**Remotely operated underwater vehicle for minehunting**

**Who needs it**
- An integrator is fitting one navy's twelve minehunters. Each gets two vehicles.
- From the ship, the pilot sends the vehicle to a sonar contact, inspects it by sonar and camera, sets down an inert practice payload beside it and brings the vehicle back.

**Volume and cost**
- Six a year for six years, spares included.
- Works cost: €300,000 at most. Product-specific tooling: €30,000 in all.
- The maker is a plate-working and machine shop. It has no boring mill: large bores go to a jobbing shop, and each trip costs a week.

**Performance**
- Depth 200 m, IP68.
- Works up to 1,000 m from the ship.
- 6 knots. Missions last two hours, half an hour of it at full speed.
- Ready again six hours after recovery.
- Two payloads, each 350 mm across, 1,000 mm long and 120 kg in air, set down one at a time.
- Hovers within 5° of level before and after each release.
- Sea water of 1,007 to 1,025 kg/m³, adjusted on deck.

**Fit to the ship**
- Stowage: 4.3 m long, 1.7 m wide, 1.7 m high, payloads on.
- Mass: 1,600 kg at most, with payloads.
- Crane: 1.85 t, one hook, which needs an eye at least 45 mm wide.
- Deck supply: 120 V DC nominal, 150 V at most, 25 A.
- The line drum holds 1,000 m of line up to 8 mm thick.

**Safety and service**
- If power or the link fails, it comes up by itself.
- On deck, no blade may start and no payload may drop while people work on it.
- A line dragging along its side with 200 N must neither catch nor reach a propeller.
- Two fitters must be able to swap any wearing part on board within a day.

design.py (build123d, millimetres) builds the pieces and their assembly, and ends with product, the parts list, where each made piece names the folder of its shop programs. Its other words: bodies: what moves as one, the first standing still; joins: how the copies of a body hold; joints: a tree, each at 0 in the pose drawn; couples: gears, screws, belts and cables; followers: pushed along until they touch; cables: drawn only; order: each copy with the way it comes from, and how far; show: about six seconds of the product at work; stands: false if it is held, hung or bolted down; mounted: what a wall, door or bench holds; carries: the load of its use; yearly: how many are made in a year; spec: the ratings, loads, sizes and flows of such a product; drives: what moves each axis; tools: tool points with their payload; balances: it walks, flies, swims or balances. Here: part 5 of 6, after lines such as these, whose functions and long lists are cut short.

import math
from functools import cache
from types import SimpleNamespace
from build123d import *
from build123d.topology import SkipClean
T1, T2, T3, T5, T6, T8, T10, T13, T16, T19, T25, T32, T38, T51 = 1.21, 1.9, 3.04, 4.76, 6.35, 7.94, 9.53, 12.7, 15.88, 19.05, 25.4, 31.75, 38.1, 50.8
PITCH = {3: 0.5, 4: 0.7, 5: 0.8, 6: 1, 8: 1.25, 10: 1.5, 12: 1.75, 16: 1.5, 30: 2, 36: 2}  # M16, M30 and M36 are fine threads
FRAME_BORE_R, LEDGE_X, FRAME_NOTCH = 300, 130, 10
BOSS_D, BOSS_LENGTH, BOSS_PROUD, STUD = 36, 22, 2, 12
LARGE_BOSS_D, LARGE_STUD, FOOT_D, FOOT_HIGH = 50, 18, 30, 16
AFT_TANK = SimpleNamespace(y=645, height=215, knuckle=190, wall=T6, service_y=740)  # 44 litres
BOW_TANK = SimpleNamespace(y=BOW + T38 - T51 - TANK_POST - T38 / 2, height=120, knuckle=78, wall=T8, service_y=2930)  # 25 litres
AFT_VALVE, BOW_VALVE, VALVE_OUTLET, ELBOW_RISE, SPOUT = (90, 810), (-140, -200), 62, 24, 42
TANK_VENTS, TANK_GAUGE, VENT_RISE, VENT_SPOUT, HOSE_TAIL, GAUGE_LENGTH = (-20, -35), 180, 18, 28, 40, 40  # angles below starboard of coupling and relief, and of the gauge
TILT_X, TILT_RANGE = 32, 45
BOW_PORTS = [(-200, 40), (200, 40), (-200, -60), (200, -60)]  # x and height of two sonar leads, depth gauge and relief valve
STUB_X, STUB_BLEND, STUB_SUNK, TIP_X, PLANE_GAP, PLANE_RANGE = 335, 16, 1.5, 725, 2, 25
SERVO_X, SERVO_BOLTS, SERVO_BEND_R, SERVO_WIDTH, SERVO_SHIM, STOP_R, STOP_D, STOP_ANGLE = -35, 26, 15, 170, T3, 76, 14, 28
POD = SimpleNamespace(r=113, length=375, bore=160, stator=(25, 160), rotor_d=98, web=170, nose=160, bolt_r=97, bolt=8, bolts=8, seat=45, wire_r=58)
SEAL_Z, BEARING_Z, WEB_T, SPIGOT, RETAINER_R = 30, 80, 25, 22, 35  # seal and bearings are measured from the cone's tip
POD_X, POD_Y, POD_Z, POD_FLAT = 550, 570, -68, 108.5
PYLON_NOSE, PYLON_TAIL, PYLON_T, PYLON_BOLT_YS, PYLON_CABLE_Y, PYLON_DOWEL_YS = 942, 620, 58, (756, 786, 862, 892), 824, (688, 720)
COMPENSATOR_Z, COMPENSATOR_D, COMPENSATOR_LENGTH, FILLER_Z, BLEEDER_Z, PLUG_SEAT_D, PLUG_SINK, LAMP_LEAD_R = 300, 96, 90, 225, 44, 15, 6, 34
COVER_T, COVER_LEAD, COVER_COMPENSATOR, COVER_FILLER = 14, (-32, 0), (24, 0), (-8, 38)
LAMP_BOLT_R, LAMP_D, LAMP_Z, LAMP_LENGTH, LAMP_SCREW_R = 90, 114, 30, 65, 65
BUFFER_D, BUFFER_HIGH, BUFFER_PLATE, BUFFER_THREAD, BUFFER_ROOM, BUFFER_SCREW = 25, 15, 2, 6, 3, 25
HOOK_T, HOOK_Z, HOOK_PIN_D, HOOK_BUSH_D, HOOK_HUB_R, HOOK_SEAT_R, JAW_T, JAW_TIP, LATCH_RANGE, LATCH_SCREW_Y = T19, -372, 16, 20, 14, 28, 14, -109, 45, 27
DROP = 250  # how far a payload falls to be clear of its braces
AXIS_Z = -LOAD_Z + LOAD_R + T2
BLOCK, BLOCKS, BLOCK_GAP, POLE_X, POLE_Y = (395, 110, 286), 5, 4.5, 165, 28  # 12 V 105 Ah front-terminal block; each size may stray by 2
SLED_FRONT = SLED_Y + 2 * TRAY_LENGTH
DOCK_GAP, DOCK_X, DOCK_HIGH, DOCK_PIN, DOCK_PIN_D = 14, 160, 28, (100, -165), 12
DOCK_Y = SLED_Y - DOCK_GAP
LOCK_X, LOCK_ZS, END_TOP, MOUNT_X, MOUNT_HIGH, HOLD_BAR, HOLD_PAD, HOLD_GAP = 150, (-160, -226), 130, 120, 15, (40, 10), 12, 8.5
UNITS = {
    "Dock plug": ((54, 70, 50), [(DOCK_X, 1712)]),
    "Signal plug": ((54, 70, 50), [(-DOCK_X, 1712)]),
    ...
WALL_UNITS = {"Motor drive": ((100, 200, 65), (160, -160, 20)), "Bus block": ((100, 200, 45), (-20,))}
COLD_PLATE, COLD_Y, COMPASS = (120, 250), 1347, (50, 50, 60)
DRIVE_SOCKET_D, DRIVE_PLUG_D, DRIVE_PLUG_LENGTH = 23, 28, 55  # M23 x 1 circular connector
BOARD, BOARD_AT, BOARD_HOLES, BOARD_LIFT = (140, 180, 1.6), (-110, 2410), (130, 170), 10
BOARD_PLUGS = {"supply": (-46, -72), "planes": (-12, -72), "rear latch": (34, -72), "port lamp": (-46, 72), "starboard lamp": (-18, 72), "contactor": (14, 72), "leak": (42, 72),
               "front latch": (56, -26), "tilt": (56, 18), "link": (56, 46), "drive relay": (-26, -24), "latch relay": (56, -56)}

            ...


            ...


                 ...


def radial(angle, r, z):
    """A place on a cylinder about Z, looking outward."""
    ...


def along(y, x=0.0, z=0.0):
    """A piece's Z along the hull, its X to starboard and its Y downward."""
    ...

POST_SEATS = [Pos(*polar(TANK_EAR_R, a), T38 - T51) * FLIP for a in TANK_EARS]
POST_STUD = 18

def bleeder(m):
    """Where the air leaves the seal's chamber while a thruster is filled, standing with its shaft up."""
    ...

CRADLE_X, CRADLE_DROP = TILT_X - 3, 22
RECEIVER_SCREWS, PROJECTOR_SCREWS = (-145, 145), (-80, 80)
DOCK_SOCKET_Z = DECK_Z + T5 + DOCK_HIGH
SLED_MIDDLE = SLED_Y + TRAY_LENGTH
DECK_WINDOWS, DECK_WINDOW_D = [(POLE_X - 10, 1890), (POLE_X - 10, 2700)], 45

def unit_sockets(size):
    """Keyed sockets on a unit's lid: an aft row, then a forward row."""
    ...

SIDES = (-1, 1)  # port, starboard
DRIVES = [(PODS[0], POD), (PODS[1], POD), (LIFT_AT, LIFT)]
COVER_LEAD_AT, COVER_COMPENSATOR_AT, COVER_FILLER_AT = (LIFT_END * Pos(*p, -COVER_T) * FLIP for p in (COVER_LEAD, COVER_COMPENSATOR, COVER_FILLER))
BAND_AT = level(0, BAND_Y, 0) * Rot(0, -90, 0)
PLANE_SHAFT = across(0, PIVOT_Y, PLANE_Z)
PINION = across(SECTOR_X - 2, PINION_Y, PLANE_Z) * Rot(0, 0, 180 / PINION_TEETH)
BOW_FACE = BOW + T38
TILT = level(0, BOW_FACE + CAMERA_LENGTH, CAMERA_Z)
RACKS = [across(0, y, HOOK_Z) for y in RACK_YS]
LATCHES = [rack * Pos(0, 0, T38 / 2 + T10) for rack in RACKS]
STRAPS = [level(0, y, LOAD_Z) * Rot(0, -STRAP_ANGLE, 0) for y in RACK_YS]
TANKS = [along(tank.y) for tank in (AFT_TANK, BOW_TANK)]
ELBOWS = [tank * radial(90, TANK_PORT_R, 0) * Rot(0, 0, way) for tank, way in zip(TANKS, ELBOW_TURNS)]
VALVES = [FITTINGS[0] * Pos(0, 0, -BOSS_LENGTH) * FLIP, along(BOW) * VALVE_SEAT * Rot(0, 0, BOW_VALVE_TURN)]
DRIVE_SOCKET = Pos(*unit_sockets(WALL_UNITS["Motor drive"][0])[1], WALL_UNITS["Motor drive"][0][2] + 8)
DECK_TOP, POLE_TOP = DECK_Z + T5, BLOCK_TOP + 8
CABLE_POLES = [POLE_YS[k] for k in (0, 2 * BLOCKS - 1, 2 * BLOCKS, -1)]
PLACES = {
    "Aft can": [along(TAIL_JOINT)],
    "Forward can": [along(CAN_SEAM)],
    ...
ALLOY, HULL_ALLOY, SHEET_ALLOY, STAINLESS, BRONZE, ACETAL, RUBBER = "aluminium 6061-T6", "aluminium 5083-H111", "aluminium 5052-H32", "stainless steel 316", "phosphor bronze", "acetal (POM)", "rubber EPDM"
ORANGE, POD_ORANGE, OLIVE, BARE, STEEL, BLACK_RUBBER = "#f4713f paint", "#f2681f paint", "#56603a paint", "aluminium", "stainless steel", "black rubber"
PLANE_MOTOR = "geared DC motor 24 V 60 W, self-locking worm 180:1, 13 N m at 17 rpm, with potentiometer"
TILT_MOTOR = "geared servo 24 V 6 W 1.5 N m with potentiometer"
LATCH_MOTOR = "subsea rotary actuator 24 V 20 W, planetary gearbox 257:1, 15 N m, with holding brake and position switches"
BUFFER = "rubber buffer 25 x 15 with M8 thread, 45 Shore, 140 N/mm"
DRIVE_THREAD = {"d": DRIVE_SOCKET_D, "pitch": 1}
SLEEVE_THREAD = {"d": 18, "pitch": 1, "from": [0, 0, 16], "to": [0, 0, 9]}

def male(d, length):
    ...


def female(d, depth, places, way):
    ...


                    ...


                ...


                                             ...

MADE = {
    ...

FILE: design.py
    "Sonar shelf": (SHEET_ALLOY, BARE),
    "Aft keel pad": (ALLOY, ORANGE),
    "Cone keel pad": (ALLOY, ORANGE),
    "Keel pad": (ALLOY, ORANGE),
    "Rack plate": (SHEET_ALLOY, ORANGE),
    "Sway brace": (SHEET_ALLOY, ORANGE),
    "Hook": (STAINLESS, STEEL),
    "Hook pin": (STAINLESS, STEEL),
    "Hook bush": (BRONZE, "bronze"),
    "Payload nose": (SHEET_ALLOY, OLIVE),
    "Payload tail": (SHEET_ALLOY, OLIVE),
    "Payload cap": (ALLOY, BARE),
    "Payload plug": ("brass C360", "brass"),
    "Payload strap": (STAINLESS, STEEL),
    "Payload lug": (STAINLESS, STEEL),
    "Battery tray": (SHEET_ALLOY, BARE),
    "Tray end": (SHEET_ALLOY, BARE),
    "Tray mat": (RUBBER, BLACK_RUBBER),
    "Hold pad": ("foam", BLACK_RUBBER),
    "Hold bar": (ALLOY, BARE),
    "Deck": (SHEET_ALLOY, BARE),
    "Lock bar": (SHEET_ALLOY, BARE),
    "Vehicle board": ("FR4", "green plastic"),
    "Tunnel doubler": (HULL_ALLOY, BARE),
    "Band block": (STAINLESS, STEEL),
    "Strap block": (STAINLESS, STEEL),
    "Bow course": (HULL_ALLOY, ORANGE),
    "Large boss": (ALLOY, ORANGE),
    "Grille": (SHEET_ALLOY, ORANGE),
    "Aft tank shell": (SHEET_ALLOY, BARE),
    "Bow tank shell": (SHEET_ALLOY, BARE),
    "Tank ring": (SHEET_ALLOY, BARE),
    "Tank lug": (SHEET_ALLOY, BARE),
    "Tank post": (ALLOY, BARE),
    "Servo shim": (SHEET_ALLOY, BARE),
    "Dock plate": (SHEET_ALLOY, BARE),
    "Cold plate": (SHEET_ALLOY, BARE),
    "Block spacer": ("foam", BLACK_RUBBER),
    "Payload handle": (ALLOY, OLIVE),
    "Foot": (ALLOY, ORANGE),
    "Guard stud": (STAINLESS, STEEL),
}
BOUGHT = {
    "Joint screw": {**fastener("ISO10642 M8x25"), "finish": ORANGE},
    "Ballast screw": fastener("ISO4762 M8x45"),
    "Brick screw": fastener("ISO4762 M8x70"),
    "Tank screw": fastener("ISO4762 M10x55"),
    "Grille screw": fastener("ISO7380 M5x12"),
    "Sounder screw": fastener("ISO4762 M8x25"),
    "Wall screw": fastener("ISO4762 M4x10"),
    "Compass screw": fastener("ISO4762 M4x10"),
    "Tether screw": fastener("ISO4762 M5x16"),
    "Saddle screw": fastener("ISO4762 M5x30"),
    "Band screw": fastener("ISO4762 M10x65"),
    "Guard screw": fastener("ISO4762 M5x30"),
    "Gearmotor screw": fastener("ISO4762 M6x20"),
    "Stop screw": fastener("ISO4762 M8x25"),
    "Servo bracket screw": fastener("ISO4762 M8x25"),
    "Pod cone screw": fastener("ISO4762 M8x60"),
    "Lift cone screw": fastener("ISO4762 M6x45"),
    "Lift cover screw": fastener("ISO4762 M6x25"),
    "Collar screw": fastener("ISO4762 M6x20"),
    "Retainer screw": fastener("ISO4762 M5x16"),
    "Spinner screw": fastener("ISO4762 M10x50"),
    "Pylon bolt": fastener("ISO4762 M12x140"),
    "Lamp head screw": fastener("ISO4762 M6x50"),
    "Lamp screw": fastener("ISO4762 M5x65"),
    "Dome screw": fastener("ISO7380 M5x20"),
    "Bow bolt": fastener("ISO4762 M10x55"),
    "Nose screw": fastener("ISO10642 M5x16"),
    "Camera housing screw": fastener("ISO4762 M6x60"),
    "Glass screw": fastener("ISO4762 M5x25"),
    "Tilt bracket screw": fastener("ISO4762 M5x12"),
    "Tilt servo screw": fastener("ISO7380 M3x10"),
    "Cradle screw": fastener("ISO7380 M3x6"),
    "Shelf screw": fastener("ISO4762 M8x16"),
    "Receiver screw": fastener("ISO4762 M6x16"),
    "Projector screw": fastener("ISO10642 M5x16"),
    "Anode screw": fastener("ISO4762 M8x20"),
    "Rack bolt": fastener("ISO4762 M8x70"),
    "Brace screw": fastener("ISO10642 M8x25"),
    "Latch screw": fastener("ISO4762 M5x16"),
    "Payload cap screw": fastener("ISO4762 M6x25"),
    "Strap screw": fastener("ISO4762 M6x40"),
    "Pole screw": {**unit("insulated pole screw M6 x 12", "black plastic", 9, male(6, 12)), "material": STAINLESS},
    "Hold screw": fastener("ISO4762 M5x20"),
    "Deck screw": fastener("ISO4762 M5x12"),
    "Unit screw": fastener("ISO4762 M4x8"),
    "Board screw": fastener("ISO4762 M3x6"),
    "Lock screw": fastener("ISO4762 M8x16"),
    "Pad screw": fastener("ISO7380 M8x25"),
    "Saddle nut": fastener("ISO7040 M5"),
    "Band nut": fastener("ISO7040 M10"),
    "Rack nut": fastener("ISO7040 M8"),
    "Strap nut": fastener("ISO7040 M6"),
    "Pad nut": fastener("ISO4035 M8"),
    "Plane pin": fastener("coiled spring pin ISO 8750, 8 x 50"),
    "Pinion pin": fastener("coiled spring pin ISO 8750, 5 x 28"),
    "Hook dowel": fastener("coiled spring pin ISO 8750, 4 x 28"),
    "Pylon dowel": fastener("ISO2338 8x24"),
    "Joint dowel": fastener("ISO2338 8x24"),
    "Shoe pin": fastener("ISO2338 5x35"),
    "Band rivet": fastener("grooved pin with round head ISO 8746, 4 x 5"),
    "Port cap seal": seal("ORING 29x3"),
    "Joint seal": seal("ORING 652x7"),
    "Tether seal": seal("ORING 21x3"),
    "Pod seal": seal("ORING 155x3"),
    "Lift seal": seal("ORING 103x3"),
    "Shaft seal ring": seal("ORING 21.8x2"),
    "Dome seal": seal("ORING 201x3"),
    "Bow seal": seal("ORING 613x7"),
    "Camera housing seal": seal("ORING 185x3"),
    "Glass seal": seal("ORING 157x3"),
    "Thrust bearing inner": {"bought": "BEARING 6205"},
    "Thrust bearing outer": {"bought": "BEARING 6205"},
    "Far bearing inner": {"bought": "BEARING 6204"},
    "Far bearing outer": {"bought": "BEARING 6204"},
    "Key": fastener("parallel key DIN 6885 A 8x7x50"),
    "Pylon seal": seal("O-ring 130 x 3, laid in an oval groove"),
    "Plane seal": seal("spring-loaded rotary lip seal 32 x 42 x 7, 30 bar"),
    "Thrust washer": {**unit("plastic thrust washer 32 x 46 x 1.5", "white plastic", 2), "material": ACETAL},
    "Ballast washer": fastener("large washer ISO 7093, 8.4 x 24 x 2"),
    "Lamp head washer": fastener("bonded seal washer M6"),
    "Spinner washer": fastener("wedge-locking washer pair M10, 10.7 x 16.6 x 2.2"),
    "Nose washer": {**unit("self-adhesive closed-cell sponge washer 5.5 x 16 x 3", BLACK_RUBBER, 0.1), "material": "foam"},
    "Grommet": {**unit("rubber grommet for a 45 mm hole", BLACK_RUBBER, 6), "material": RUBBER},
    "Tether potting": unit("epoxy potting resin, poured", "black plastic", 27),
    "Payload eye": unit("eye bolt M6", STEEL, 30, male(6, 9)),
    "Pod stator": unit("frameless brushless motor stator 160 x 135, 120 V 4 kW 36 N m", "copper", 11500),
    "Pod rotor": unit("frameless brushless motor rotor 98 x 125, permanent magnets", "blackened steel", 6200),
    "Lift stator": unit("frameless brushless motor stator 108 x 100, 120 V 1.6 kW 12 N m", "copper", 4000),
    "Lift rotor": unit("frameless brushless motor rotor 64 x 90, permanent magnets", "blackened steel", 1700),
    "Seal seat": unit("mechanical shaft seal 32 mm, carbon on ceramic, spring-loaded", "white plastic", 35),
    "Seal head": unit("mechanical shaft seal 32 mm, carbon on ceramic, spring-loaded", STEEL, 110),
    "Resolver stator": unit("frameless resolver size 21, stator", "copper", 140),
    "Resolver rotor": unit("frameless resolver size 21, rotor", "blackened steel", 55),
    "Pod compensator": unit("bladder oil compensator with its O-ring, 500 ml, relief at 0.5 bar", "black plastic", 420, [{"male": False, "d": 16, "pitch": PITCH[16], "from": [0, POD.bore / 2, 0], "to": [0, POD.bore / 2 - 18, 0]}]),
    "Hollow screw": unit("hollow screw M16 x 1.5 x 40 with its O-ring", STEEL, 75, male(16, 40)),
    "Lift compensator": unit("bladder oil compensator M16 x 1.5 with its O-ring, 100 ml, relief at 0.5 bar", "black plastic", 190, male(16, STUD)),
    "Oil plug": unit("screw plug M8 with its O-ring", STEEL, 8, male(8, 9)),
    "Net": {**unit("knotted polyamide netting, 50 mm mesh, 3 mm cord, edged", "#f2e6d8 fabric", 250), "material": "fabric"},
    "Lamp": unit("floodlight insert PAR36 24 V 50 W", "dark grey paint", 450),
    "Hull penetrator": unit("subsea cable penetrator M16 x 1.5 with its O-ring, potted, 30 bar", "bronze", 35, male(16, STUD)),
    "Motor penetrator": unit("oil-tight cable penetrator M16 x 1.5 with its O-ring, potted, 30 bar", "bronze", 35, male(16, STUD)),
    "Pod penetrator": unit("subsea cable penetrator M30 x 2 with its O-ring and a moulded hybrid tail 1.2 m long, 30 bar", "bronze", 210, male(30, LARGE_STUD)),
    "Drive plug": unit("hybrid plug M23 x 1 with locking sleeve, keyed, 3 x 40 A and 10 signal contacts", STEEL, 120, [{"male": False, **DRIVE_THREAD, "from": [0, 0, -7], "to": [0, 0, 0]}]),
    "Lift socket": unit("subsea bulkhead connector M16 x 1.5 with its O-ring, keyed, 3 x 25 A and 6 signal contacts", "bronze", 35, male(16, STUD) + [{"male": True, **SLEEVE_THREAD}]),

    "Lift plug": unit("subsea right-angle plug with locking sleeve M18 x 1, 3 x 25 A and 6 signal contacts", BLACK_RUBBER, 45, [{"male": False, **SLEEVE_THREAD}]),
    "Charging socket": unit("subsea charging socket M30 x 2 with its O-ring and pressure cap, 150 V 32 A", STEEL, 380, male(30, LARGE_STUD)),
    "Purge coupling": unit("air coupling DN 20, M30 x 2, with its O-ring and pressure cap", STEEL, 330, male(30, LARGE_STUD)),
    "Flood valve": unit("solenoid angle valve DN 20 for sea water, M30 x 2 with its O-ring, 40 bar, direct-acting for flow both ways, tight against vacuum, shut without current, 24 V 18 W", STEEL, 1000, male(30, LARGE_STUD)),
    "Tank elbow": unit("adjustable hose elbow DN 20, M30 x 2 with its O-ring", STEEL, 230, male(30, LARGE_STUD)),
    "Vent elbow": unit("adjustable quick-release hose elbow DN 8, M16 x 1.5 with its O-ring, 40 bar", STEEL, 60, male(16, STUD)),
    "Tank coupling": unit("self-sealing air and vacuum coupling DN 8, M16 x 1.5, with its O-ring, hose tail and pressure cap", STEEL, 130, male(16, STUD)),
    "Tank relief": unit("relief valve 2 bar for sea water, M16 x 1.5, with its O-ring and hose tail, tight against 30 bar from outside", STEEL, 110, male(16, STUD)),
    "Tank gauge": unit("absolute pressure sensor 0 to 30 bar, M16 x 1.5 with its O-ring, 24 V 0.5 W", STEEL, 90, male(16, STUD)),
    "Main switch": unit("subsea rotary switch M16 x 1.5 with its O-ring, 150 V DC 10 A", STEEL, 140, male(16, STUD)),
    "Key plug": unit("subsea key plug that bridges two 24 V loops, on its socket M16 x 1.5 with O-ring", STEEL, 190, male(16, STUD)),
    "Depth gauge": unit("pressure sensor 0 to 30 bar with its O-ring, 24 V 0.5 W", STEEL, 170, male(16, STUD)),
    "Relief valve": unit("pressure relief valve 0.3 bar with its O-ring", STEEL, 90, male(16, STUD)),
    "Echo sounder": unit("echo sounder in a fairing, 200 kHz, 24 V 3 W", "black plastic", 1500),
    "Bend relief": unit("polyurethane bend relief for 3 mm cable", "#b9a27a plastic", 38),
    "Responder": unit("acoustic responder 24 V 2 W", "grey paint", 480),
    "Flasher": unit("recovery flasher with its own cell", "dark grey paint", 420),
    "Flasher lens": unit("recovery flasher with its own cell", "clear", 30),
    "Plane gearmotor": unit(PLANE_MOTOR, "grey paint", 2300, female(6, 14, [(i * SERVO_BOLTS, j * SERVO_BOLTS, 0) for i in SIDES for j in SIDES], 1)),
    "Plane gearmotor shaft": unit(PLANE_MOTOR, STEEL, 80),
    "Tilt servo": unit(TILT_MOTOR, "black plastic", 110, female(3, 9, [(22, -12, 0), (22, 12, 0)], 1)),
    "Tilt servo horn": unit(TILT_MOTOR, BARE, 8, female(3, 5.7, [(-7, 0, -0.3), (7, 0, -0.3)], -1)),
    "Camera": unit("low-light video camera with lens, 24 V 4 W", "black plastic", 220, female(3, 8, [(0, y, -CRADLE_DROP) for y in (-10, 10)], 1)),
    "Glass dome": {**unit("flanged glass dome 160 x 8, 30 bar", "clear", 780), "material": "glass"},
    "Sonar receiver": unit("sonar receiver array, potted", "black plastic", 5200, female(6, 15, [(x, 0, 0) for x in RECEIVER_SCREWS], 1)),
    "Sonar projector": unit("sonar transmitter array, potted", "black plastic", 2300, female(5, 15, [(x, 0, 0) for x in PROJECTOR_SCREWS], 1)),
    "Anode": {**unit("zinc anode 70 x 34 x 20", "zinc", 230), "material": "zinc"},
    "Ballast plate": {**unit("plastic-coated lead ballast plate 4 kg", "dark grey paint", 4000), "material": "lead"},
    "Trim brick": {**unit("lead brick 200 x 90 x 50 with two fixing holes", "dark grey paint", 9700), "material": "lead"},
    "Latch actuator": unit(LATCH_MOTOR, "black paint", 950),
    "Latch actuator output": unit(LATCH_MOTOR, STEEL, 30),
    "Payload filling": unit("inert lightweight grout, poured", "grey paint", 100000),
    "Battery block": unit("sealed lead-acid battery 12 V 105 Ah, front terminal", "grey plastic", 35000, female(6, 14, [(POLE_X, side * POLE_Y, BLOCK[2] + 8) for side in SIDES], -1)),
    "Cable lug": {**unit("insulated battery end connector 25 mm2 M6", "black plastic", 25), "material": "copper"},
    "Battery link": {**unit("insulated flexible battery connector 35 mm2 M6", "black plastic", 55), "material": "copper"},
    "Deck mount": unit("rubber mount 20 x 15, M5 stud and thread", BLACK_RUBBER, 14, male(5, 10) + female(5, 9, [(0, 0, MOUNT_HIGH)], -1)),
    "Board spacer": unit("spacer M3 x 10, stud and thread", "brass", 2, male(3, 6) + female(3, 6, [(0, 0, BOARD_LIFT)], -1)),
    "Brace pad": {**unit(BUFFER, STEEL, 11, female(8, BUFFER_THREAD, [(0, 0, 0)], -1)), "material": STAINLESS},
    "Pad rubber": {**unit(BUFFER, BLACK_RUBBER, 6), "material": RUBBER},
    "Slide tape": {**unit("self-adhesive UHMW polyethylene slide tape 20 x 1", "white plastic", 27), "material": "HDPE"},
    "Dock pin": unit("locating pin 12 with tapered nose, M8", STEEL, 32, male(8, 9)),
    "Dock socket": unit("floating blind-mate socket M36 x 2, 2 x 125 A", "black plastic", 110, male(36, T10 + 2)),
    "Dock plug": unit("blind-mate plug, touch-proof, 2 x 125 A", "black plastic", 260),
    "Signal socket": unit("floating blind-mate socket M36 x 2, 40 x 5 A and one fibre", "black plastic", 110, male(36, T10 + 2)),
    "Signal plug": unit("blind-mate plug, 40 x 5 A and one fibre", "black plastic", 260),
    "Recombiner": unit("catalytic hydrogen recombiner with flame arrester, M5 stud", STEEL, 160, male(5, 8)),
    "Leak sensor": unit("leak probe, two electrodes", "black plastic", 15),
    "Motor drive": unit("servo drive 150 V 40 A, 80 A peak, resolver input, CAN, safe torque off", "dark grey paint", 1700, [{"male": True, **DRIVE_THREAD, "from": list(DRIVE_SOCKET.position), "to": list(DRIVE_SOCKET.position - (0, 0, 7))}]),
    "Bus block": unit("two-pole distribution block 160 A with branch fuses of 50, 50 and 20 A", "black plastic", 700),
    "Contactor": unit("DC contactor 200 V 150 A with precharge, coil 24 V 4 W", "black plastic", 550),
    "Main fuse": unit("fuse holder with 125 A main, 32 A charging and 6 A control fuses", "white plastic", 330),
    "Converter": unit("DC converter 120 V to 24 V 500 W, each output fused", "black paint", 1100),
    "Computer": unit("control computer 24 V 12 W with battery and insulation monitor, two valve outputs and a fuse in each output", "grey paint", 950),
    "Fibre multiplexer": unit("fibre multiplexer for video, sonar and data, with two stop and two arming contacts, 24 V 8 W", "grey paint", 600),
    "Sonar processor": unit("sonar transmitter and beamformer 24 V 60 W", "grey paint", 1500),
    "Compass": unit("compass and attitude sensor 24 V 1 W", "black plastic", 180),
    "Safety relay": unit("two-channel safety relay with watchdog input and four force-guided contacts of 6 A, 24 V 3 W", "yellow plastic", 240),
    "Charge relay": unit("two-pole DC relay 200 V 40 A, sealed, coil fed by the charger's pilot", "black plastic", 260),
    "Hydrogen sensor": unit("flameproof hydrogen sensor, contacts open at 1 %, 24 V 1 W", "grey paint", 220),
    "Service disconnect": unit("touch-proof service plug with 160 A fuse, 20 kA", "#e86a1c plastic", 380),
}
PLANNED = {"Port cap": {"threads": [{"male": True, "d": 30, "pitch": PITCH[30], "from": [0, 0, -17], "to": [0, 0, -34]}]}, "Port boss": {"threads": female(30, 26, [(0, 0, -14)], -1)},
           "Tank post": {"threads": [{"male": True, "d": 16, "pitch": PITCH[16], "from": [0, 0, -4], "to": [0, 0, -POST_STUD]}]},
           "Bulkhead": {"threads": female(16, 21, [tuple(seat.position) for seat in POST_SEATS], 1)}}


def one(name, k=0):
    return f"{name}-{k + 1}"


def share(name, k=0, of=1):
    """The k-th of so many equal lots of a piece's copies."""
    count = len(PLACES[name]) // of
    return [one(name, k * count + n) for n in range(count)]


def spot(place):
    return [round(v, 3) for v in place.position]


def facing(place, sign=1):
    """Where a place's Z points."""
    return [round(sign * v, 5) for v in Plane(place).z_dir]


FORWARD, AFT, ABOVE, BELOW = [0, 1, 0], [0, -1, 0], [0, 0, 1], [0, 0, -1]
SIDE_NAMES = ("Port", "Starboard")


def thruster(k):
    """The copies of thruster k that differ with its size."""
    size, n = ("Pod", k) if k < 2 else ("Lift", 0)
    return SimpleNamespace(housing=f"{SIDE_NAMES[k]} pod tube-1" if k < 2 else "Lift housing-1", wheel=f"{SIDE_NAMES[k]} propeller-1" if k < 2 else "Impeller-1",
                           **{word: one(f"{size} {word}", n) for word in ("cone", "shaft", "stator", "rotor")})


THRUSTERS = [thruster(k) for k in range(3)]
THRUSTER_JOINTS = ("port propeller", "starboard propeller", "impeller")
RACK_NAMES = ("rear", "front")
PAYLOAD = ("Payload nose", "Payload tail", "Payload filling", "Payload cap", "Payload plug", "Payload cap screw", "Payload eye", "Payload handle", "Payload strap", "Strap block", "Strap screw", "Strap nut", "Payload lug", "Lug shoe", "Shoe pin")
TURNING = ("Key", "Shaft seal ring", "Shaft sleeve", "Seal head", "Thrust bearing inner", "Far bearing inner", "Resolver rotor", "Spinner", "Spinner washer", "Spinner screw")
BODIES = {
    "hull": ["Aft can-1"],
    **{name: [t.shaft, t.rotor, t.wheel, *[c for piece in TURNING for c in share(piece, k, 3)]] for k, (name, t) in enumerate(zip(THRUSTER_JOINTS, THRUSTERS))},
    "planes": ["Plane shaft-1", "Sector-1", *share("Tail plane"), *share("Plane pin")],
    "pinion": ["Pinion-1", "Pinion pin-1", "Plane gearmotor shaft-1"],
    "camera": ["Camera-1", "Camera cradle-1", "Tilt servo horn-1", *share("Cradle screw")],
    **{f"{name} hook": [one(piece, k) for piece in ("Hook", "Hook pin", "Hook dowel", "Latch actuator output")] for k, name in enumerate(RACK_NAMES)},
    **{f"{name} payload": [c for piece in PAYLOAD for c in share(piece, k, 2)] for k, name in enumerate(RACK_NAMES)},
}
TAIL_BOSSES, BOW_BOSSES = ([one("Penetrator boss", k) for k in ks] for ks in ((0, 1, 5, 6), (2, 3, 7, 8, 9)))

# Screws without a nylon-insert nut or a locking washer go in with threadlocker.
# Frames and rings are dressed to their rolled can, or the can is drawn onto them, before they are tacked; they are drawn at their nominal size
# All welds are TIG or MIG, like metal to like; those in the skin and under straps and battery blocks are dressed flush, those at the pylons' roots to a blend.
# Each bore, land, seal face and sealed thread near a seam keeps stock until its weldment is whole, and is then cut on a jobbing shop's horizontal borer.
WELDS = [
    ("Aft can-1", ["Forward can-1", "Spigot ring-1", "Tunnel-1", "Frame-1", "Frame-2", "Frame-3", *share("Cold plate")]),
    ("Forward can-1", ["Bow course-1", *share("Frame")[3:], *BOW_BOSSES, *share("Large boss")[1:], "Line lug-2", *share("Foot")[2:5]]),
    ("Bow course-1", ["Bow ring-1", "Foot-6"]),
    ("Dock plate-1", ["Tunnel doubler-1", *share("Rail")]),
    *[(frame, share("Rail")) for frame in share("Frame")[1:]],
    *[(doubler, ["Aft can-1", "Tunnel-1"]) for doubler in share("Tunnel doubler")],
    ("Tunnel-1", [*share("Tunnel strut"), "Penetrator boss-5"]),
    ("Lift collar-1", share("Tunnel strut")),
    ("Tail shell-1", ["Joint ring-1", "Tail frame-1", *share("Tank lug"), "Large boss-1", "Foot-2", "Tail boss-1", "Port boss-1", *TAIL_BOSSES, "Line lug-1", "Upper fin-1", "Lower fin-1", *share("Pylon"),
                      "Aft keel pad-1", "Cone keel pad-1", *share("Bearing tube")]),
    ("Joint ring-1", ["Foot-1"]),
    ("Tank ring-1", share("Aft tank shell")),
    ("Tank ring-2", share("Bow tank shell")),
    ("Forward can-1", share("Keel pad")),
    ("Band-1", ["Lifting eye-1", "Port guard-1", "Starboard guard-1", *share("Guard stud"), *share("Band block")]),
    *[(one(name, k), share("Nozzle arm", k, 2)) for name in ("Pod cone", "Nozzle") for k in (0, 1)],
    *[(one("Battery tray", k), share("Tray end", k, 2)) for k in (0, 1)],
    *[(one("Payload nose", k), [one("Payload tail", k), one("Payload handle", k)]) for k in (0, 1)],
    *[(one("Payload strap", k), [one("Payload lug", k), *share("Strap block", k, 2)]) for k in (0, 1)],
]
JOINS = [[a, b, "weld"] for a, others in WELDS for b in others]
JOINS += [["Band-1", "Band liner-1", "clamp"], ["Band liner-1", "Aft can-1", "glue"], ["Fender-1", "Nose-1", "glue"], ["Name plate-1", "Tail shell-1", "glue"], ["Bend relief-1", "Tether fitting-1", "glue"],
          ["Tether potting-1", "Tether fitting-1", "glue"], *[[c, "Deck-1", "snap"] for c in share("Grommet")],
          *[[c, "Bulkhead-1", "glue"] for c in share("Nose washer")], *[[c, "Band-1", "press"] for c in share("Band rivet")],
          *[[c, shell, "glue"] for c, shell in zip(share("Leak sensor"), ("Tail shell-1", "Aft can-1", "Aft can-1", "Forward can-1"))],
          ["Joint dowel-1", "Spigot ring-1", "press"],
          ["Plane pin-5", "Plane shaft-1", "press"], ["Plane pin-5", "Sector-1", "press"], ["Pinion pin-1", "Pinion-1", "press"], ["Pinion pin-1", "Plane gearmotor shaft-1", "press"]]
for k, t in enumerate(THRUSTERS):
    JOINS += [[t.stator, t.housing, "glue"], [t.rotor, t.shaft, "press"], [one("Resolver stator", k), t.housing, "glue"], [one("Resolver rotor", k), t.shaft, "glue"], [one("Water bush", k), t.cone, "press"],
              [one("Seal seat", k), t.cone, "press"], [one("Seal head", k), one("Shaft sleeve", k), "press"], [one("Far bearing inner", k), t.shaft, "press"]]
    JOINS += [[c, t.shaft, "press"] for c in share("Thrust bearing inner", k, 3)]
for k, side in enumerate(SIDE_NAMES):
    JOINS += [[c, one("Bearing tube", k), "press"] for c in (*share("Plane bush", k, 2), *share("Plane seal", k, 2))]
    JOINS += [[f"{side} stub-1", one("Bearing tube", k), "glue"], [one("Net", k), one("Nozzle", k), "tie"]]
    JOINS += [[c, "Plane shaft-1", "press"] for c in share("Plane pin")[2 * k:2 * k + 2]] + [[c, one("Pylon", k), "press"] for c in share("Pylon dowel", k, 2)]
    JOINS += [[one("Hook bush", 2 * k + n), one("Rack plate", 2 * k + n), "press"] for n in (0, 1)] + [[one("Hook dowel", k), one(name, k), "press"] for name in ("Hook", "Hook pin")]
    JOINS += [[c, one(name, k), "press"] for c in share("Shoe pin", k, 2) for name in ("Payload lug", "Lug shoe")]
    JOINS += [[one("Payload strap", k), one(shell, k), "clamp"] for shell in ("Payload tail", "Payload nose")]
    JOINS += [[one("Payload plug", k), one("Payload cap", k), "glue"], [one("Payload filling", k), one("Payload nose", k), "glue"],
              [one("Hold pad", k), "Hold bar-1", "glue"], [one("Tray mat", k), one("Battery tray", k), "glue"], [one("Slide tape", k), one("Rail", k), "glue"]]
    blocks = share("Battery block", k, 2)
    JOINS += [[c, block, "glue"] for c, block in zip(share("Block spacer", k, 2), [*blocks, blocks[-1], blocks[2], blocks[2]])]

JOINTS = [
    *[{"name": name, "type": "hinge", "on": "hull", "moves": name, "at": spot(frame), "axis": facing(frame)} for name, (frame, _) in zip(THRUSTER_JOINTS, DRIVES)],
    {"name": "planes", "type": "hinge", "on": "hull", "moves": "planes", "at": spot(PLANE_SHAFT), "axis": [1, 0, 0], "range": [-PLANE_RANGE, PLANE_RANGE]},
    {"name": "pinion", "type": "hinge", "on": "hull", "moves": "pinion", "at": spot(PINION), "axis": [1, 0, 0]},
    {"name": "camera tilt", "type": "hinge", "on": "hull", "moves": "camera", "at": spot(TILT), "axis": [1, 0, 0], "range": [-TILT_RANGE, TILT_RANGE]},
    *[{"name": f"{name} latch", "type": "hinge", "on": "hull", "moves": f"{name} hook", "at": spot(rack), "axis": [1, 0, 0], "range": [0, LATCH_RANGE]} for name, rack in zip(RACK_NAMES, RACKS)],
    *[{"name": f"{name} drop", "type": "slide", "on": "hull", "moves": f"{name} payload", "at": spot(rack), "axis": BELOW, "range": [0, DROP], "comes_out": True} for name, rack in zip(RACK_NAMES, RACKS)],
]
DRIVE_LIST = [
    *[{"joint": name, "by": [t.stator, t.rotor], "rated": torque, "peak": 1.6 * torque, "speed": 6 * rpm, "brake": False} for name, t, torque, rpm in zip(THRUSTER_JOINTS, THRUSTERS, (36, 36, 12), (1100, 1100, 1300))],
    {"joint": "planes", "by": ["Plane gearmotor-1", "Plane gearmotor shaft-1"], "rated": 60, "peak": 70, "speed": 20, "brake": True},
    {"joint": "camera tilt", "by": ["Tilt servo-1", "Tilt servo horn-1"], "rated": 1.5, "peak": 2.5, "speed": 20, "brake": False},
    *[{"joint": f"{name} latch", "by": [one("Latch actuator", k), one("Latch actuator output", k)], "rated": 15, "peak": 22, "speed": 45, "brake": True} for k, name in enumerate(RACK_NAMES)],
]


# ---------------------------------------------------------------- order of assembly
def put(copies, way=None, travel=0):
    return {"put": [copies] if isinstance(copies, str) else list(copies), **({"from": way, "travel": travel} if way else {})}


def fit(copies, travel=60, sign=1):
    """Steps that bring copies in along their own axes, those that share a direction together."""
    lots = {}
    for copy in [copies] if isinstance(copies, str) else copies:
        name, _, number = copy.rpartition("-")
        lots.setdefault(tuple(facing(PLACES[name][int(number) - 1], sign)), []).append(copy)
    return [put(lot, list(way), travel) for way, lot in lots.items()]


def move(copies, *path):
    return {"put": [copies] if isinstance(copies, str) else list(copies), "path": [list(leg) for leg in path]}


def group(name, steps, way, travel):
    return [{"group": name, "steps": steps}, put(f"@{name}", way, travel)]


def thruster_steps(k):
    """Builds a thruster on its cone, from the seal to the resolver."""
    t, (frame, m), name = THRUSTERS[k], DRIVES[k], THRUSTER_JOINTS[k]
    inward, outward, mine = facing(frame), facing(frame, -1), lambda piece: share(piece, k, 3)
    arms = [*[put(c, outward, 200) for c in share("Nozzle arm", k, 2)], put(one("Nozzle", k), outward, 260)] if k < 2 else []
    return [
        put(t.cone), *arms, move(mine("Oil plug")[0], [60 * v for v in facing(frame * bleeder(m))], [240 * v for v in inward]), put(mine("Water bush"), outward, 200), put(mine("Seal seat") + mine("Seal head"), inward, 220), put(mine("Shaft sleeve"), inward, 260),
        *[put(pair, inward, 160) for pair in zip(mine("Thrust bearing inner"), mine("Thrust bearing outer"))], put(mine("Bearing retainer"), inward, 120), put(mine("Retainer screw"), inward, 120),
        put(one("Pod seal", 2 * k) if k < 2 else "Lift seal-1", inward, 60),
        *group(f"{name} shaft", [put(t.shaft), put(mine("Shaft seal ring"), outward, 150), put(mine("Key")[1], [1, 0, 0], 30), put(t.rotor, inward, 260)], inward, 420),
        put(mine("Far bearing inner") + mine("Far bearing outer"), inward, 60),
        *group(f"{name} housing", [put(t.housing), put(t.stator, outward, 200)], inward, 260),
        put(share("Pod cone screw", k, 2) if k < 2 else share("Lift cone screw"), outward, 330),
        put(mine("Resolver stator"), inward, 220), put(mine("Resolver rotor"), inward, 220),
    ]


def wheel_steps(k):
    outward = facing(DRIVES[k][0], -1)
    return [move(share("Key", k, 3)[0], (12, 0, 0), [250 * v for v in outward]), *[put(c, outward, 260) for c in (THRUSTERS[k].wheel, one("Spinner", k), one("Spinner washer", k), one("Spinner screw", k))]]


def pod_steps(k):
    mine = lambda piece: share(piece, k, 2)
    head = [put(one("Lamp head", k)), put(one("Pod seal", 2 * k + 1), AFT, 60), put(mine("Dome seal"), FORWARD, 60), put(one("Motor penetrator", k), AFT, 80)]
    return [*thruster_steps(k), *wheel_steps(k), put(mine("Pod compensator"), FORWARD, 160), *fit(mine("Hollow screw"), 160), *group(f"lamp head {k + 1}", head, FORWARD, 60), put(mine("Lamp head washer"), FORWARD, 40), put(mine("Lamp head screw"), FORWARD, 80),
            put(mine("Lamp"), FORWARD, 60), put(mine("Lamp ring"), FORWARD, 60), put(mine("Lamp screw"), FORWARD, 100), put(mine("Lamp dome"), FORWARD, 160), *fit(mine("Dome screw"), 120),
            *fit(one("Pod penetrator", k), 120), *fit(one("Oil plug", 2 * k + 1), 120), {"put": mine("Net"), "in_place": "tied"}]


def rack_steps(k):
    mine, swing = lambda piece: share(piece, k, 2), LATCH_RANGE
    strap = [put(mine("Payload strap")), put(mine("Payload lug"), ABOVE, 60), *[put(c, facing(STRAPS[k], sign), 60) for c, sign in zip(mine("Strap block"), (1, -1))],
             put(mine("Lug shoe"), ABOVE, 40), *fit(mine("Shoe pin"), 60)]
    hung = {**move(f"@strap {k + 1}", (0, -40 * sin(swing), -40 * cos(swing)), (0, 0, -200)), "turn": {"at": spot(RACKS[k]), "axis": [-1, 0, 0], "angle": swing}}
    plates, bushes = mine("Rack plate"), mine("Hook bush")
    hook = [put(one("Hook pin", k)), put(one("Hook", k), [-1, 0, 0], 60), put(one("Hook dowel", k), AFT, 40), {"group": f"strap {k + 1}", "steps": strap}, hung]
    sides = [group(f"rack side {2 * k + n + 1}", [put(plates[n]), put(bushes[n], [-side, 0, 0], 30)], [side, 0, 0], 400) for n, side in enumerate(SIDES)]
    pads = lambda n: [*fit(share("Pad nut", n, 4), 30), *fit(share("Pad screw", n, 4), 40), *fit(share("Brace pad", n, 4) + share("Pad rubber", n, 4), 30, -1)]
    braces = [step for n in (2 * k, 2 * k + 1) for step in group(f"brace {n + 1}", [put(one("Sway brace", n)), *pads(n)], BELOW, 200)]
    return [*sides[0], *group(f"hook {k + 1}", hook, [1, 0, 0], 400), *sides[1], *fit(mine("Rack bolt"), 400), *fit(mine("Rack nut"), 400), *fit(mine("Latch actuator") + mine("Latch actuator output"), 400),
            *fit(mine("Latch screw"), 400), *fit(one("Anode", 2 + k), 400), *fit(one("Anode screw", 2 + k), 400), *braces, *fit(mine("Brace screw"), 200)]


def payload_steps(k):
    """The payload slides into its strap under the braces, whose pads are then screwed down on it."""
    mine = lambda piece: share(piece, k, 2)
    body = [put(mine("Payload tail")), put(mine("Payload nose"), FORWARD, 60), *fit(mine("Payload handle"), 80), {"put": mine("Payload filling"), "in_place": "poured"},
            put(mine("Payload cap"), AFT, 40), put(mine("Payload cap screw"), AFT, 70), put(mine("Payload plug"), AFT, 60), *fit(mine("Payload eye"), 80)]
    return [*group(f"{RACK_NAMES[k]} payload", body, [0, SIDES[k], 0], 1700), *fit(mine("Strap screw"), 60), *fit(mine("Strap nut"), 60)]


def tray_steps(k):
    blocks, spacers = share("Battery block", k, 2), share("Block spacer", k, 2)
    pack = [put(blocks[0]), put(spacers[0], AFT, 20), *[put(c, FORWARD, 20) for pair in zip(spacers[1:], blocks[1:]) for c in pair], put(spacers[BLOCKS], FORWARD, 20),
            *[put(c, [side, 0, 0], 20) for c, side in zip(spacers[-2:], SIDES)]]
    return [put(one("Battery tray", k)), put(share("Tray end", k, 2), ABOVE, 200), put(one("Tray mat", k), ABOVE, 400), *group(f"blocks {k + 1}", pack, ABOVE, 400)]


def tank_steps(k, name):
    shells = share(f"{name} tank shell")
    return [put(one("Tank ring", k)), put(shells[0], AFT, 40), put(shells[1], FORWARD, 40), *fit([one("Tank elbow", k), *share("Vent elbow", k, 2), one("Tank gauge", k)], 60)]


def wall_steps(copies, lift):
    """Pieces on the aft can's wall come in from the stern, beside the tunnel."""
    return [move(c, [lift * v for v in facing(PLACES[c.rpartition("-")[0]][int(c.rpartition("-")[2]) - 1])], (0, -560, 0)) for c in copies]


TUNNEL_STEPS = [put("Lift collar-1"), put(share("Tunnel strut"), ABOVE, 120), put("Tunnel-1", ABOVE, 520)]
TAIL_STEPS = [
    put("Tail shell-1"), put("Tail boss-1", AFT, 60), put("Tail frame-1", FORWARD, 760), put(share("Tank lug"), FORWARD, 420), put("Joint ring-1", FORWARD, 40),
    *fit(["Port boss-1", *TAIL_BOSSES, "Large boss-1", "Foot-1", "Foot-2"], 200), put("Line lug-1", [1, 0, 0], 60),
    *fit(share("Bearing tube"), 300), *fit(share("Pylon"), 100), put("Upper fin-1", ABOVE, 300), put(["Aft keel pad-1", "Cone keel pad-1"], BELOW, 150), put("Lower fin-1", BELOW, 300),
    *fit(["Plane bush-2", "Plane bush-4"], 200), *[move(one("Plane bush", 2 * k), (-40 * side, 0, 0), (-30 * side, 0, 0), (0, 1000, 0)) for k, side in enumerate(SIDES)],
    *fit(share("Pylon dowel"), 60), *fit(share("Pylon seal"), 60),
    *group("plane shaft", [put("Sector-1")], FORWARD, 1000), put("Plane shaft-1", [1, 0, 0], 1000), put("Plane pin-5", FORWARD, 1000),
    *fit(share("Plane seal")[::2], 220), *fit(share("Plane seal")[1::2], 220), *fit(share("Thrust washer"), 220), put("Servo shim-1", FORWARD, 760),
    *group("plane drive", [put("Servo bracket-1"), put(["Plane gearmotor-1", "Plane gearmotor shaft-1"], [1, 0, 0], 80), put(share("Stop post"), [1, 0, 0], 120), *fit(share("Gearmotor screw") + share("Stop screw"), 80),
                           put("Pinion-1", [1, 0, 0], 60), put("Pinion pin-1", facing(PLACES["Pinion pin"][0]), 60)], FORWARD, 950),
    *fit(share("Servo bracket screw"), 760), *[put(lot, FORWARD, 760) for lot in (share("Trim brick"), share("Ballast washer", 1, 2), share("Brick screw"))],
    *[step for k, side in enumerate(SIDES) for step in (put(f"{SIDE_NAMES[k]} stub-1", [side, 0, 0], 460), put(one("Tail plane", k), [side, 0, 0], 200))], put(share("Plane pin")[:4], ABOVE, 60),
    *[step for k, side in enumerate(SIDES) for step in (*group(f"{SIDE_NAMES[k]} pod", pod_steps(k), [side, 0, 0], 420), move(share("Pylon bolt", k, 2), (-150 * side, 0, 0), (0, 400, 0)))],
    *group("aft tank", tank_steps(0, "Aft"), FORWARD, 760), put(share("Tank screw")[:3], FORWARD, 520), move("Flood valve-1", (0, 0, 30), (0, 380, 0)), move("Leak sensor-1", (0, 0, 60), (0, 260, 0)), *fit(["Anode-5"], 300), *fit(["Anode screw-5"], 300),
    *group("tether", [put("Tether fitting-1"), put("Tether seal-1", FORWARD, 40), put("Bend relief-1", AFT, 40), {"put": ["Tether potting-1"], "in_place": "poured"}], AFT, 60), put(share("Tether screw"), AFT, 330), *fit(["Key plug-1", "Name plate-1"], 330),
    *group("port cap", [put("Port cap-1"), put("Port cap seal-1", BELOW, 50)], ABOVE, 400), *fit(["Hull penetrator-1", "Hull penetrator-2", "Tank coupling-1", "Tank relief-1"], 200),
    put(["Responder-1", "Flasher-1", "Flasher lens-1"], [1, 0, 0], 800), *fit(share("Responder saddle") + share("Flasher saddle"), 800), *fit(share("Saddle screw"), 800), *fit(share("Saddle nut"), 800),
]
SLED_STEPS = [
    *tray_steps(0), *group("front tray", tray_steps(1), FORWARD, 60), put(share("Battery link") + share("Cable lug"), ABOVE, 60), put(share("Pole screw"), ABOVE, 60),
    put(share("Hold pad"), ABOVE, 60), put("Hold bar-1", ABOVE, 60), put(share("Hold screw"), ABOVE, 60), put(share("Deck mount"), ABOVE, 40), put("Deck-1", ABOVE, 40), put(share("Grommet"), ABOVE, 40), put(share("Deck screw"), ABOVE, 60),
    put([c for name in UNITS for c in share(name)] + share("Recombiner") + share("Board spacer"), ABOVE, 120), put(share("Unit screw"), ABOVE, 120), put("Vehicle board-1", ABOVE, 120), put(share("Board screw"), ABOVE, 120),
]
BOW_STEPS = [
    put("Bulkhead-1"), *fit("Hull penetrator-7", 60), put("Tilt bracket-1", FORWARD, 40), *fit(share("Tilt bracket screw"), 320), put(["Tilt servo-1", "Tilt servo horn-1"], [1, 0, 0], 60), *fit(share("Tilt servo screw"), 60),
    put("Camera cradle-1", [-1, 0, 0], 60), *fit(share("Cradle screw")[:2], 60), put("Camera-1", ABOVE, 80), *fit(share("Cradle screw")[2:], 60), put("Camera housing seal-1", FORWARD, 340),
    put("Camera housing-1", FORWARD, 340), *fit(share("Camera housing screw"), 80), *[put(c, FORWARD, 100) for c in ("Glass seal-1", "Glass dome-1", "Glass ring-1")], *fit(share("Glass screw"), 120),
    *group("sonar", [put("Sonar shelf-1"), put("Sonar projector-1", BELOW, 40), *fit(share("Projector screw"), 100)], FORWARD, 380), *fit(share("Shelf screw"), 380),
    put("Sonar receiver-1", FORWARD, 380), *fit(share("Receiver screw"), 450),
    *fit(["Hull penetrator-5", "Hull penetrator-6", "Depth gauge-1", "Relief valve-1", "Anode-1", "Anode-2"], 380), *fit(["Anode screw-1", "Anode screw-2"], 380),
    *fit(["Compass-1", "Flood valve-2", *share("Tank post")], 60), *fit(share("Compass screw"), 200), *group("bow tank", tank_steps(1, "Bow"), AFT, 200), put(share("Tank screw")[3:], AFT, 200), *fit(share("Nose washer"), 40),
]
ORDER = [
    put("Aft can-1"), *[put(c, AFT, 420) for c in share("Cold plate")], put("Frame-1", AFT, 220), put(share("Tunnel doubler"), FORWARD, 720), put("Spigot ring-1", AFT, 60), *group("tunnel", TUNNEL_STEPS, ABOVE, 760),
    put("Penetrator boss-5", AFT, 420), put("Dock plate-1", FORWARD, 320), put("Frame-2", FORWARD, 220), put("Frame-3", FORWARD, 40), put("Forward can-1", FORWARD, 40), *[put(c, FORWARD, 960) for c in share("Frame")[3:]],
    put(share("Rail"), FORWARD, 1500), put("Bow course-1", FORWARD, 60), put("Bow ring-1", FORWARD, 60),
    *fit([*BOW_BOSSES, *share("Large boss")[1:], *share("Foot")[2:]], 150), put(share("Keel pad"), BELOW, 60), put("Line lug-2", [1, 0, 0], 60),
    put("Band liner-1", AFT, 960), *group("band", [put("Band-1"), put("Lifting eye-1", ABOVE, 140), *[put(share("Band block", k, 2), facing(BAND_AT, sign), 200) for k, sign in enumerate((1, -1))],
                                                     put("Port guard-1", [-1, 0, 0], 40), put("Starboard guard-1", [1, 0, 0], 40), *fit(share("Guard stud"), 40)], AFT, 960),
    *fit(share("Band screw"), 400), *fit(share("Band nut"), 400), *fit(share("Band rivet"), 40), move("Leak sensor-2", (0, 0, 60), (0, -260, 0)), *[move(c, (0, 0, 120), (0, 1500, 0)) for c in share("Leak sensor")[2:]],
    *fit(["Hull penetrator-3", "Hull penetrator-4", "Charging socket-1", "Purge coupling-1", "Main switch-1", "Tank coupling-2", "Tank relief-2"], 150), put(share("Slide tape"), FORWARD, 1640), put([*share("Dock pin"), "Dock socket-1", "Signal socket-1"], FORWARD, 1640),
    *wall_steps(share("Motor drive") + share("Bus block"), 35), *wall_steps(share("Wall screw"), 90), *wall_steps(share("Drive plug"), 20),
    move("Lift socket-1", (0, 30, 0), (0, 0, -160)),
    *group("lift thruster", [*thruster_steps(2), *group("lift cover", [put("Lift cover-1"), put("Lift seal-2", ABOVE, 50), put(["Motor penetrator-3", "Lift compensator-1"], BELOW, 100)], BELOW, 60),
                             put(share("Lift cover screw"), BELOW, 100), put("Oil plug-6", BELOW, 100)], ABOVE, 760),
    put(share("Collar screw"), ABOVE, 520), move("Lift plug-1", (0, 22, 0), (0, 0, -160)), *wheel_steps(2), put("Grille-1", ABOVE, 160), put("Grille-2", BELOW, 160), *fit(share("Grille screw"), 160),
    *group("sled", SLED_STEPS, FORWARD, 1640), *[move(lot, (0, 40, 0), (0, 0, 80), (0, 400, 0)) for lot in ("Lock bar-1", share("Lock screw"))],
    put("Bow seal-1", FORWARD, 200), *group("bow", BOW_STEPS, FORWARD, 420), put(share("Bow bolt"), FORWARD, 420), put("Nose-1", FORWARD, 420), put("Fender-1", FORWARD, 440), *fit(share("Nose screw"), 200),
    *fit("Echo sounder-1", 150), *fit(share("Sounder screw"), 150),
    *fit("Joint dowel-1", 60), *[put(c, AFT, 160) for c in share("Joint seal")[::-1]], *group("tail", TAIL_STEPS, AFT, 420), *fit(share("Joint screw"), 40), put(share("Guard clamp"), BELOW, 260), put(share("Guard screw"), BELOW, 260),
    *[put(c, BELOW, 160) for c in share("Ballast plate")], put(share("Ballast washer", 0, 2), BELOW, 160), put(share("Ballast screw"), BELOW, 160),
    *rack_steps(0), *rack_steps(1), *payload_steps(0), *payload_steps(1),
]


# ---------------------------------------------------------------- electrics
# 120 V rail: ten 12 V blocks in series, 12.6 kWh, 80 A at full speed and 95 A with the impeller too. All links are insulated, and the service plug at the sled's front parts the string in the middle and holds its 160 A fuse.
#   From the 125 A main fuse and the contactor, 25 mm2 cores run through the two poles of the starboard dock plug, which carries nothing else, to the bus block. Each out lead lies beside its return, for the compass's sake.
#   The three drives stand on cold plates. A pod's drive has a 50 A branch fuse and a 13 mm feed (2 x 10 mm2); its 16 mm hybrid cable has 3 x 6 mm2 for 40 A, and cores for resolver and lamp.
#   The lift drive is limited to 16 A, 26 A peak, behind a 20 A fuse; its 10 mm hybrid cable has 3 x 2.5 mm2.
#   Neither pole is earthed. The computer's battery and insulation monitor senses both at the converter's input, behind the 6 A fuse, and a 6 mm2 strap bonds the deck past its rubber mounts to the hull's frame.
# Charging: 25 A from the socket on the starboard bow, through the charge relay and the 32 A fuse, in about five hours. The ship's blower drives 10 m3/h of air in at the purge coupling beside it and out at the open port cap.
#   The hydrogen sensor, fed by the charger's pilot, drops the charge relay at 1 %; two recombiners burn what the blocks give off in the shut hull.
# 24 V rail: the converter (20 A), fed from the 6 A control fuse through the main switch on the starboard bow; this feed crosses no dock.
#   It supplies computer, multiplexer, sonar processor, stop relay, hydrogen sensor and vehicle board, each through a fuse of its own.
# The vehicle board drives the plane gearmotor (2.5 A, fused at 4), the tilt servo (0.5 A fuse), each latch actuator with its brake (1.5 A, fused at 2), each lamp (2.1 A, fused at 3) and the contactor's coil (0.5 A fuse),
#   so that a crushed lead costs its own branch only. It reads the potentiometers, the latch switches and the four leak probes.
#   Depth gauge, tank gauges, compass, echo sounder, responder and both flood valves (0.75 A) go to the computer's fused outputs, the camera to the multiplexer.
# The port dock plug takes the fibre and 37 cores: key 4, safe torque off 4, CAN 3, planes 5, rear latch 7, lamps 4, responder 4, valve 2, tank gauge 2, leak 2.
# Stop circuit: three safety relays. The console's stop, a lost link, the hydrogen sensor or the computer's watchdog drops the stop relay, which feeds the other two, so that all seven drives are dead.
#   The key relay also needs both loops of the key plug at the tail. Its contacts lie in the contactor's coil, in both channels of the drives' safe-torque-off loop and in the board's rail for planes and tilt.
#   The arming relay also needs the console's release key, by the multiplexer's arming contacts. It feeds the board's rail for both latches and their brakes, which hold without current.
# The leads are clipped to deck and frames, and part at plugs behind the bulkhead and at the tail joint; the clips and the small plugs are left off
# On deck the key plug is pulled, so that no blade or plane can move, while hooks and valves still work; each loaded hook takes its safety pin.
#   Air at 1 bar into a tank's coupling blows it empty through its open flood valve. The valve is shut, the tank is pumped down to 0.1 bar by its gauge, and the coupling is capped.
#   A tank that is shut in full and warms up vents to the sea through its relief.
# The thrusters are filled with oil under vacuum on the bench, 3.6 litres a pod and 0.9 the lift thruster, and bled at the cone; the oil is not drawn
def cable(d, finish, *points, start=None, end=None, body="hull", straight=True):
    """A lead through points measured from the hull's axis; its last point may lie on another body."""
    corners, points = [Vector(p) for p in points], []
    for a, b in zip(corners, corners[1:]):
        step = (b - a).normalized() * 55
        points += [a, a + step, b - step] if (b - a).length > 150 and straight else [a]
    points.append(corners[-1])
    ways = [(b - a).normalized() for a, b in zip(points, points[1:])]
    ways = [Vector(start) if start else ways[0], *[(a + b).normalized() for a, b in zip(ways, ways[1:])], Vector(end) if end else ways[-1]]
    return {"d": d, "finish": finish, "through": [[body if k == len(points) - 1 else "hull", [round(v, 1) for v in p + (0, 0, AXIS_Z)], [round(v, 3) for v in way]] for k, (p, way) in enumerate(zip(points, ways))]}


def on(place, x=0, y=0, z=0):
    """A point of a placed piece, measured from the hull's axis."""
    return (place * Pos(x, y, z)).position - (0, 0, AXIS_Z)


def socket(name, n, k=0, lift=0):
    """The n-th socket of a unit's k-th copy, or a point so far off it."""
    size = {**UNITS, **WALL_UNITS, "Compass": (COMPASS,)}[name][0]
    return on(PLACES[name][k], *unit_sockets(size)[n], size[2] + 8 + lift)


def board_plug(x, y):
    return Vector(BOARD_AT[0] + x, BOARD_AT[1] + y, DECK_TOP + BOARD_LIFT + BOARD[2])


LOOM_Z = DECK_TOP + 100


def rise(a, toward):
    """From a socket up into the loom, turning toward a point."""
    way = Vector(Vector(toward).X - a.X, Vector(toward).Y - a.Y, 0)
    top = a + way.normalized() * min(35, way.length / 2.5)
    return [a, Vector(top.X, top.Y, min(LOOM_Z, math.sqrt((FRAME_BORE_R - 12) ** 2 - top.X ** 2)))]


def patch(d, finish, a, b):
    return cable(d, finish, *rise(a, b), *rise(b, a)[::-1], start=ABOVE, end=BELOW)


def lead(d, finish, a, *points, **words):
    return cable(d, finish, *rise(a, points[0]), *points, start=ABOVE, **words)


def through(place, inside=45, outside=45):
    """In line through a penetrator, from the dry side."""
    return [on(place, z=-inside), on(place, z=-22), on(place, z=24), on(place, z=outside)]


def wall_lead(d, finish, a, *points, **words):
    """A lead that leaves the socket a = (unit, number, copy) on the hull's wall."""
    return cable(d, finish, socket(*a), *points, start=facing(PLACES[a[0]][a[2]]), **words)


def drive_lead(d, k, *points, **words):
    """A thruster's cable, from its plug on the k-th drive."""
    plug = PLACES["Drive plug"][k]
    return cable(d, BLACK, on(plug, z=DRIVE_PLUG_LENGTH), *points, start=facing(plug), **words)


def wall_patch(d, finish, a, b, *points):
    return wall_lead(d, finish, a, *points, socket(*b), end=facing(PLACES[b[0]][b[2]], -1))


def docked(side, lane):
    """From the back of a dock socket aft past the tunnel: power to starboard, signals to port."""
    x, z = side * (DOCK_X + 12 + 8 * (lane % 3)), DOCK_SOCKET_Z + 18 - 9 * (lane // 3)
    return [(side * DOCK_X, DOCK_Y - 30, DOCK_SOCKET_Z), (x, 1560, z), (x, 1440, z)]


def aft_run(side, lane):
    """On from there into the tail, and round the tank."""
    x, z = docked(side, lane)[-1][::2]
    return [*docked(side, lane), (x, 1000, z), (x + side * 20, AFT_TANK.y, z - 15), (0.8 * x, 440, 0.65 * z)]


def bow_run(side, lane):
    """From the deck's front end round the bow tank."""
    x, z = polar(268, 90 - side * (28 + 3 * lane))
    return [(x, SLED_FRONT + 50, z + 8), (x, BOW_TANK.y + 50, z)]

def thruster_leads(k):
    """Inside a motor: from its connector to the resolver, and through the web to the stator."""
    frame, m = DRIVES[k]
    back = facing(frame, -1)
    if k == 2:
        mouth = on(COVER_LEAD_AT, z=-COVER_T - SPIGOT)
        return [cable(7, RED, mouth, on(frame, 0, -m.wire_r, m.web + WEB_T), on(frame, 0, -m.wire_r, m.stator[1]), start=back, end=back), cable(3, GREY, mouth, on(frame, -21, 0, m.web + 35), start=back, end=back)]
    z, inward = PYLON_CABLE_Y - POD_Y, (SIDES[k], 0, 0)
    at = lambda r, height, up=0: on(frame, -SIDES[k] * r, -up, height)
    mouth = at(POD_FLAT - LARGE_STUD, z)
    return [cable(10, RED, mouth, at(m.wire_r, z - 35), at(m.wire_r, m.web + WEB_T), at(m.wire_r, m.stator[1]), start=inward, end=back),
            cable(3, GREY, mouth, at(m.wire_r, z - 8, 12), at(21, m.web + 35), start=inward, end=back),
            cable(4, GREY, mouth, at(60, z + 12, 18), at(15, z + 45, LAMP_LEAD_R), at(0, m.length - SPIGOT - 26, LAMP_LEAD_R), at(0, m.length, LAMP_LEAD_R), at(0, m.length + LAMP_Z, LAMP_LEAD_R), start=inward, end=facing(frame))]


def hose(k, *points):
    """The DN 20 pressure hose from a flood valve to its tank."""
    return cable(28, BLACK, on(VALVES[k], SPOUT, 0, VALVE_OUTLET), *points, on(ELBOWS[k], SPOUT, 0, ELBOW_RISE), start=Plane(VALVES[k]).x_dir, end=-Plane(ELBOWS[k]).x_dir, straight=False)


def vent_hose(elbow, fitting, points=()):
    """The DN 8 pressure hose from a tank to its coupling or its relief."""
    return cable(14, BLACK, on(elbow, VENT_SPOUT, 0, VENT_RISE), *points, on(fitting, z=-HOSE_TAIL), start=Plane(elbow).x_dir, end=facing(fitting), straight=False)


# Degrees round the hull from the elbow, radius, and distance ahead of the tank's middle
SERVICE_LOOP = [(22, 285, 16), (37, 285, 39), (49, 284, 39), (55, 288, 16), (57, 290, -17), (55, 288, -50), (49, 284, -73), (32, 288, -73), (26, 283, -76), (9, 255, -90), (2, 276, -96)]


def service_loop(angle, way):
    """A bight of hose beside the bow tank. It pays out as the bulkhead is drawn forward, until a hand reaches the quick-release elbow"""
    return [on(TANKS[1] * radial(angle + way * a, r, y)) for a, r, y in SERVICE_LOOP]


STOP, KEY, ARMING = range(3)  # the safety relays
BLACK, RED, GREY, BLUE, GREEN, TETHER = "black rubber", "#b02418 plastic", "grey plastic", "#24489c plastic", "#5c9a2c plastic", "#8a8478 plastic"
POLES = [Vector(POLE_X + 26, y, POLE_TOP + 6) for y in CABLE_POLES]
BOW_LEADS = [along(BOW_FACE, x, z) for x, z in BOW_PORTS[:3]]
CAMERA_HOLE = PLACES["Hull penetrator"][6]
LATCH_ENDS = [on(latch, z=138) for latch in LATCHES]
PLUGS = {name: board_plug(*place) for name, place in BOARD_PLUGS.items()}
PROBES = [on(place, z=10) for place in PLACES["Leak sensor"]]
DECK_BOND, HULL_BOND = on(PLACES["Deck screw"][4], 0, 4, 3), on(PLACES["Lock screw"][3], z=3) + (0, 0, 6)  # ring lugs at the heads of two screws
SIDE_X, DUCT_Z = POLE_X + 58, POLE_TOP + 22  # the battery's leads lie under the deck, beside the links
(AFT_WINDOW_X, AFT_WINDOW_Y), (BOW_WINDOW_X, BOW_WINDOW_Y) = DECK_WINDOWS
CABLES = [
    # 120 V
    *[cable(9, BLACK, POLES[1 + n], (SIDE_X + 10 * n, CABLE_POLES[1 + n] + 35, POLE_TOP + 8), (SIDE_X + 10 * n, BOW_WINDOW_Y - 130, DUCT_Z - 4), (BOW_WINDOW_X + 14 + 8 * n, BOW_WINDOW_Y - 45, DUCT_Z + 5),
            (BOW_WINDOW_X - 6 + 12 * n, BOW_WINDOW_Y, DECK_TOP), (144 + 12 * n, BOW_WINDOW_Y + 4, 213), socket("Service disconnect", 1 + n, lift=40) + (27, -31, 0), socket("Service disconnect", 1 + n), start=(1, 0, 0), end=BELOW) for n in (0, 1)],
    cable(9, RED, POLES[3], (SIDE_X, CABLE_POLES[3] - 35, POLE_TOP + 8), (POLE_X + 26, CABLE_POLES[3] - 110, POLE_TOP + 6), (POLE_X + 22, SLED_MIDDLE + 130, POLE_TOP + 6), (POLE_X + 20, SLED_MIDDLE + 40, DUCT_Z + 4),
          (POLE_X + 20, SLED_MIDDLE - 40, DUCT_Z + 4), (POLE_X + 22, SLED_MIDDLE - 130, POLE_TOP + 6), (POLE_X + 30, AFT_WINDOW_Y + 90, POLE_TOP + 14), (AFT_WINDOW_X + 14, AFT_WINDOW_Y + 38, DUCT_Z + 5),
          (AFT_WINDOW_X, AFT_WINDOW_Y + 6, DECK_TOP), (135, AFT_WINDOW_Y + 15, 210), (95, AFT_WINDOW_Y + 45, 228), socket("Main fuse", 2), start=(1, 0, 0), end=BELOW),
    cable(9, BLACK, POLES[0], (SIDE_X, CABLE_POLES[0] + 35, POLE_TOP + 8), (POLE_X + 30, AFT_WINDOW_Y - 85, DUCT_Z - 4), (AFT_WINDOW_X + 8, AFT_WINDOW_Y - 38, DUCT_Z + 2), (AFT_WINDOW_X, AFT_WINDOW_Y - 6, DECK_TOP),
          (152, AFT_WINDOW_Y - 25, 210), (156, 1780, 243), socket("Dock plug", 1), start=(1, 0, 0), end=BELOW),
    patch(9, RED, socket("Main fuse", 1), socket("Contactor", 4)),
    patch(9, RED, socket("Contactor", 2), socket("Dock plug", 0)),
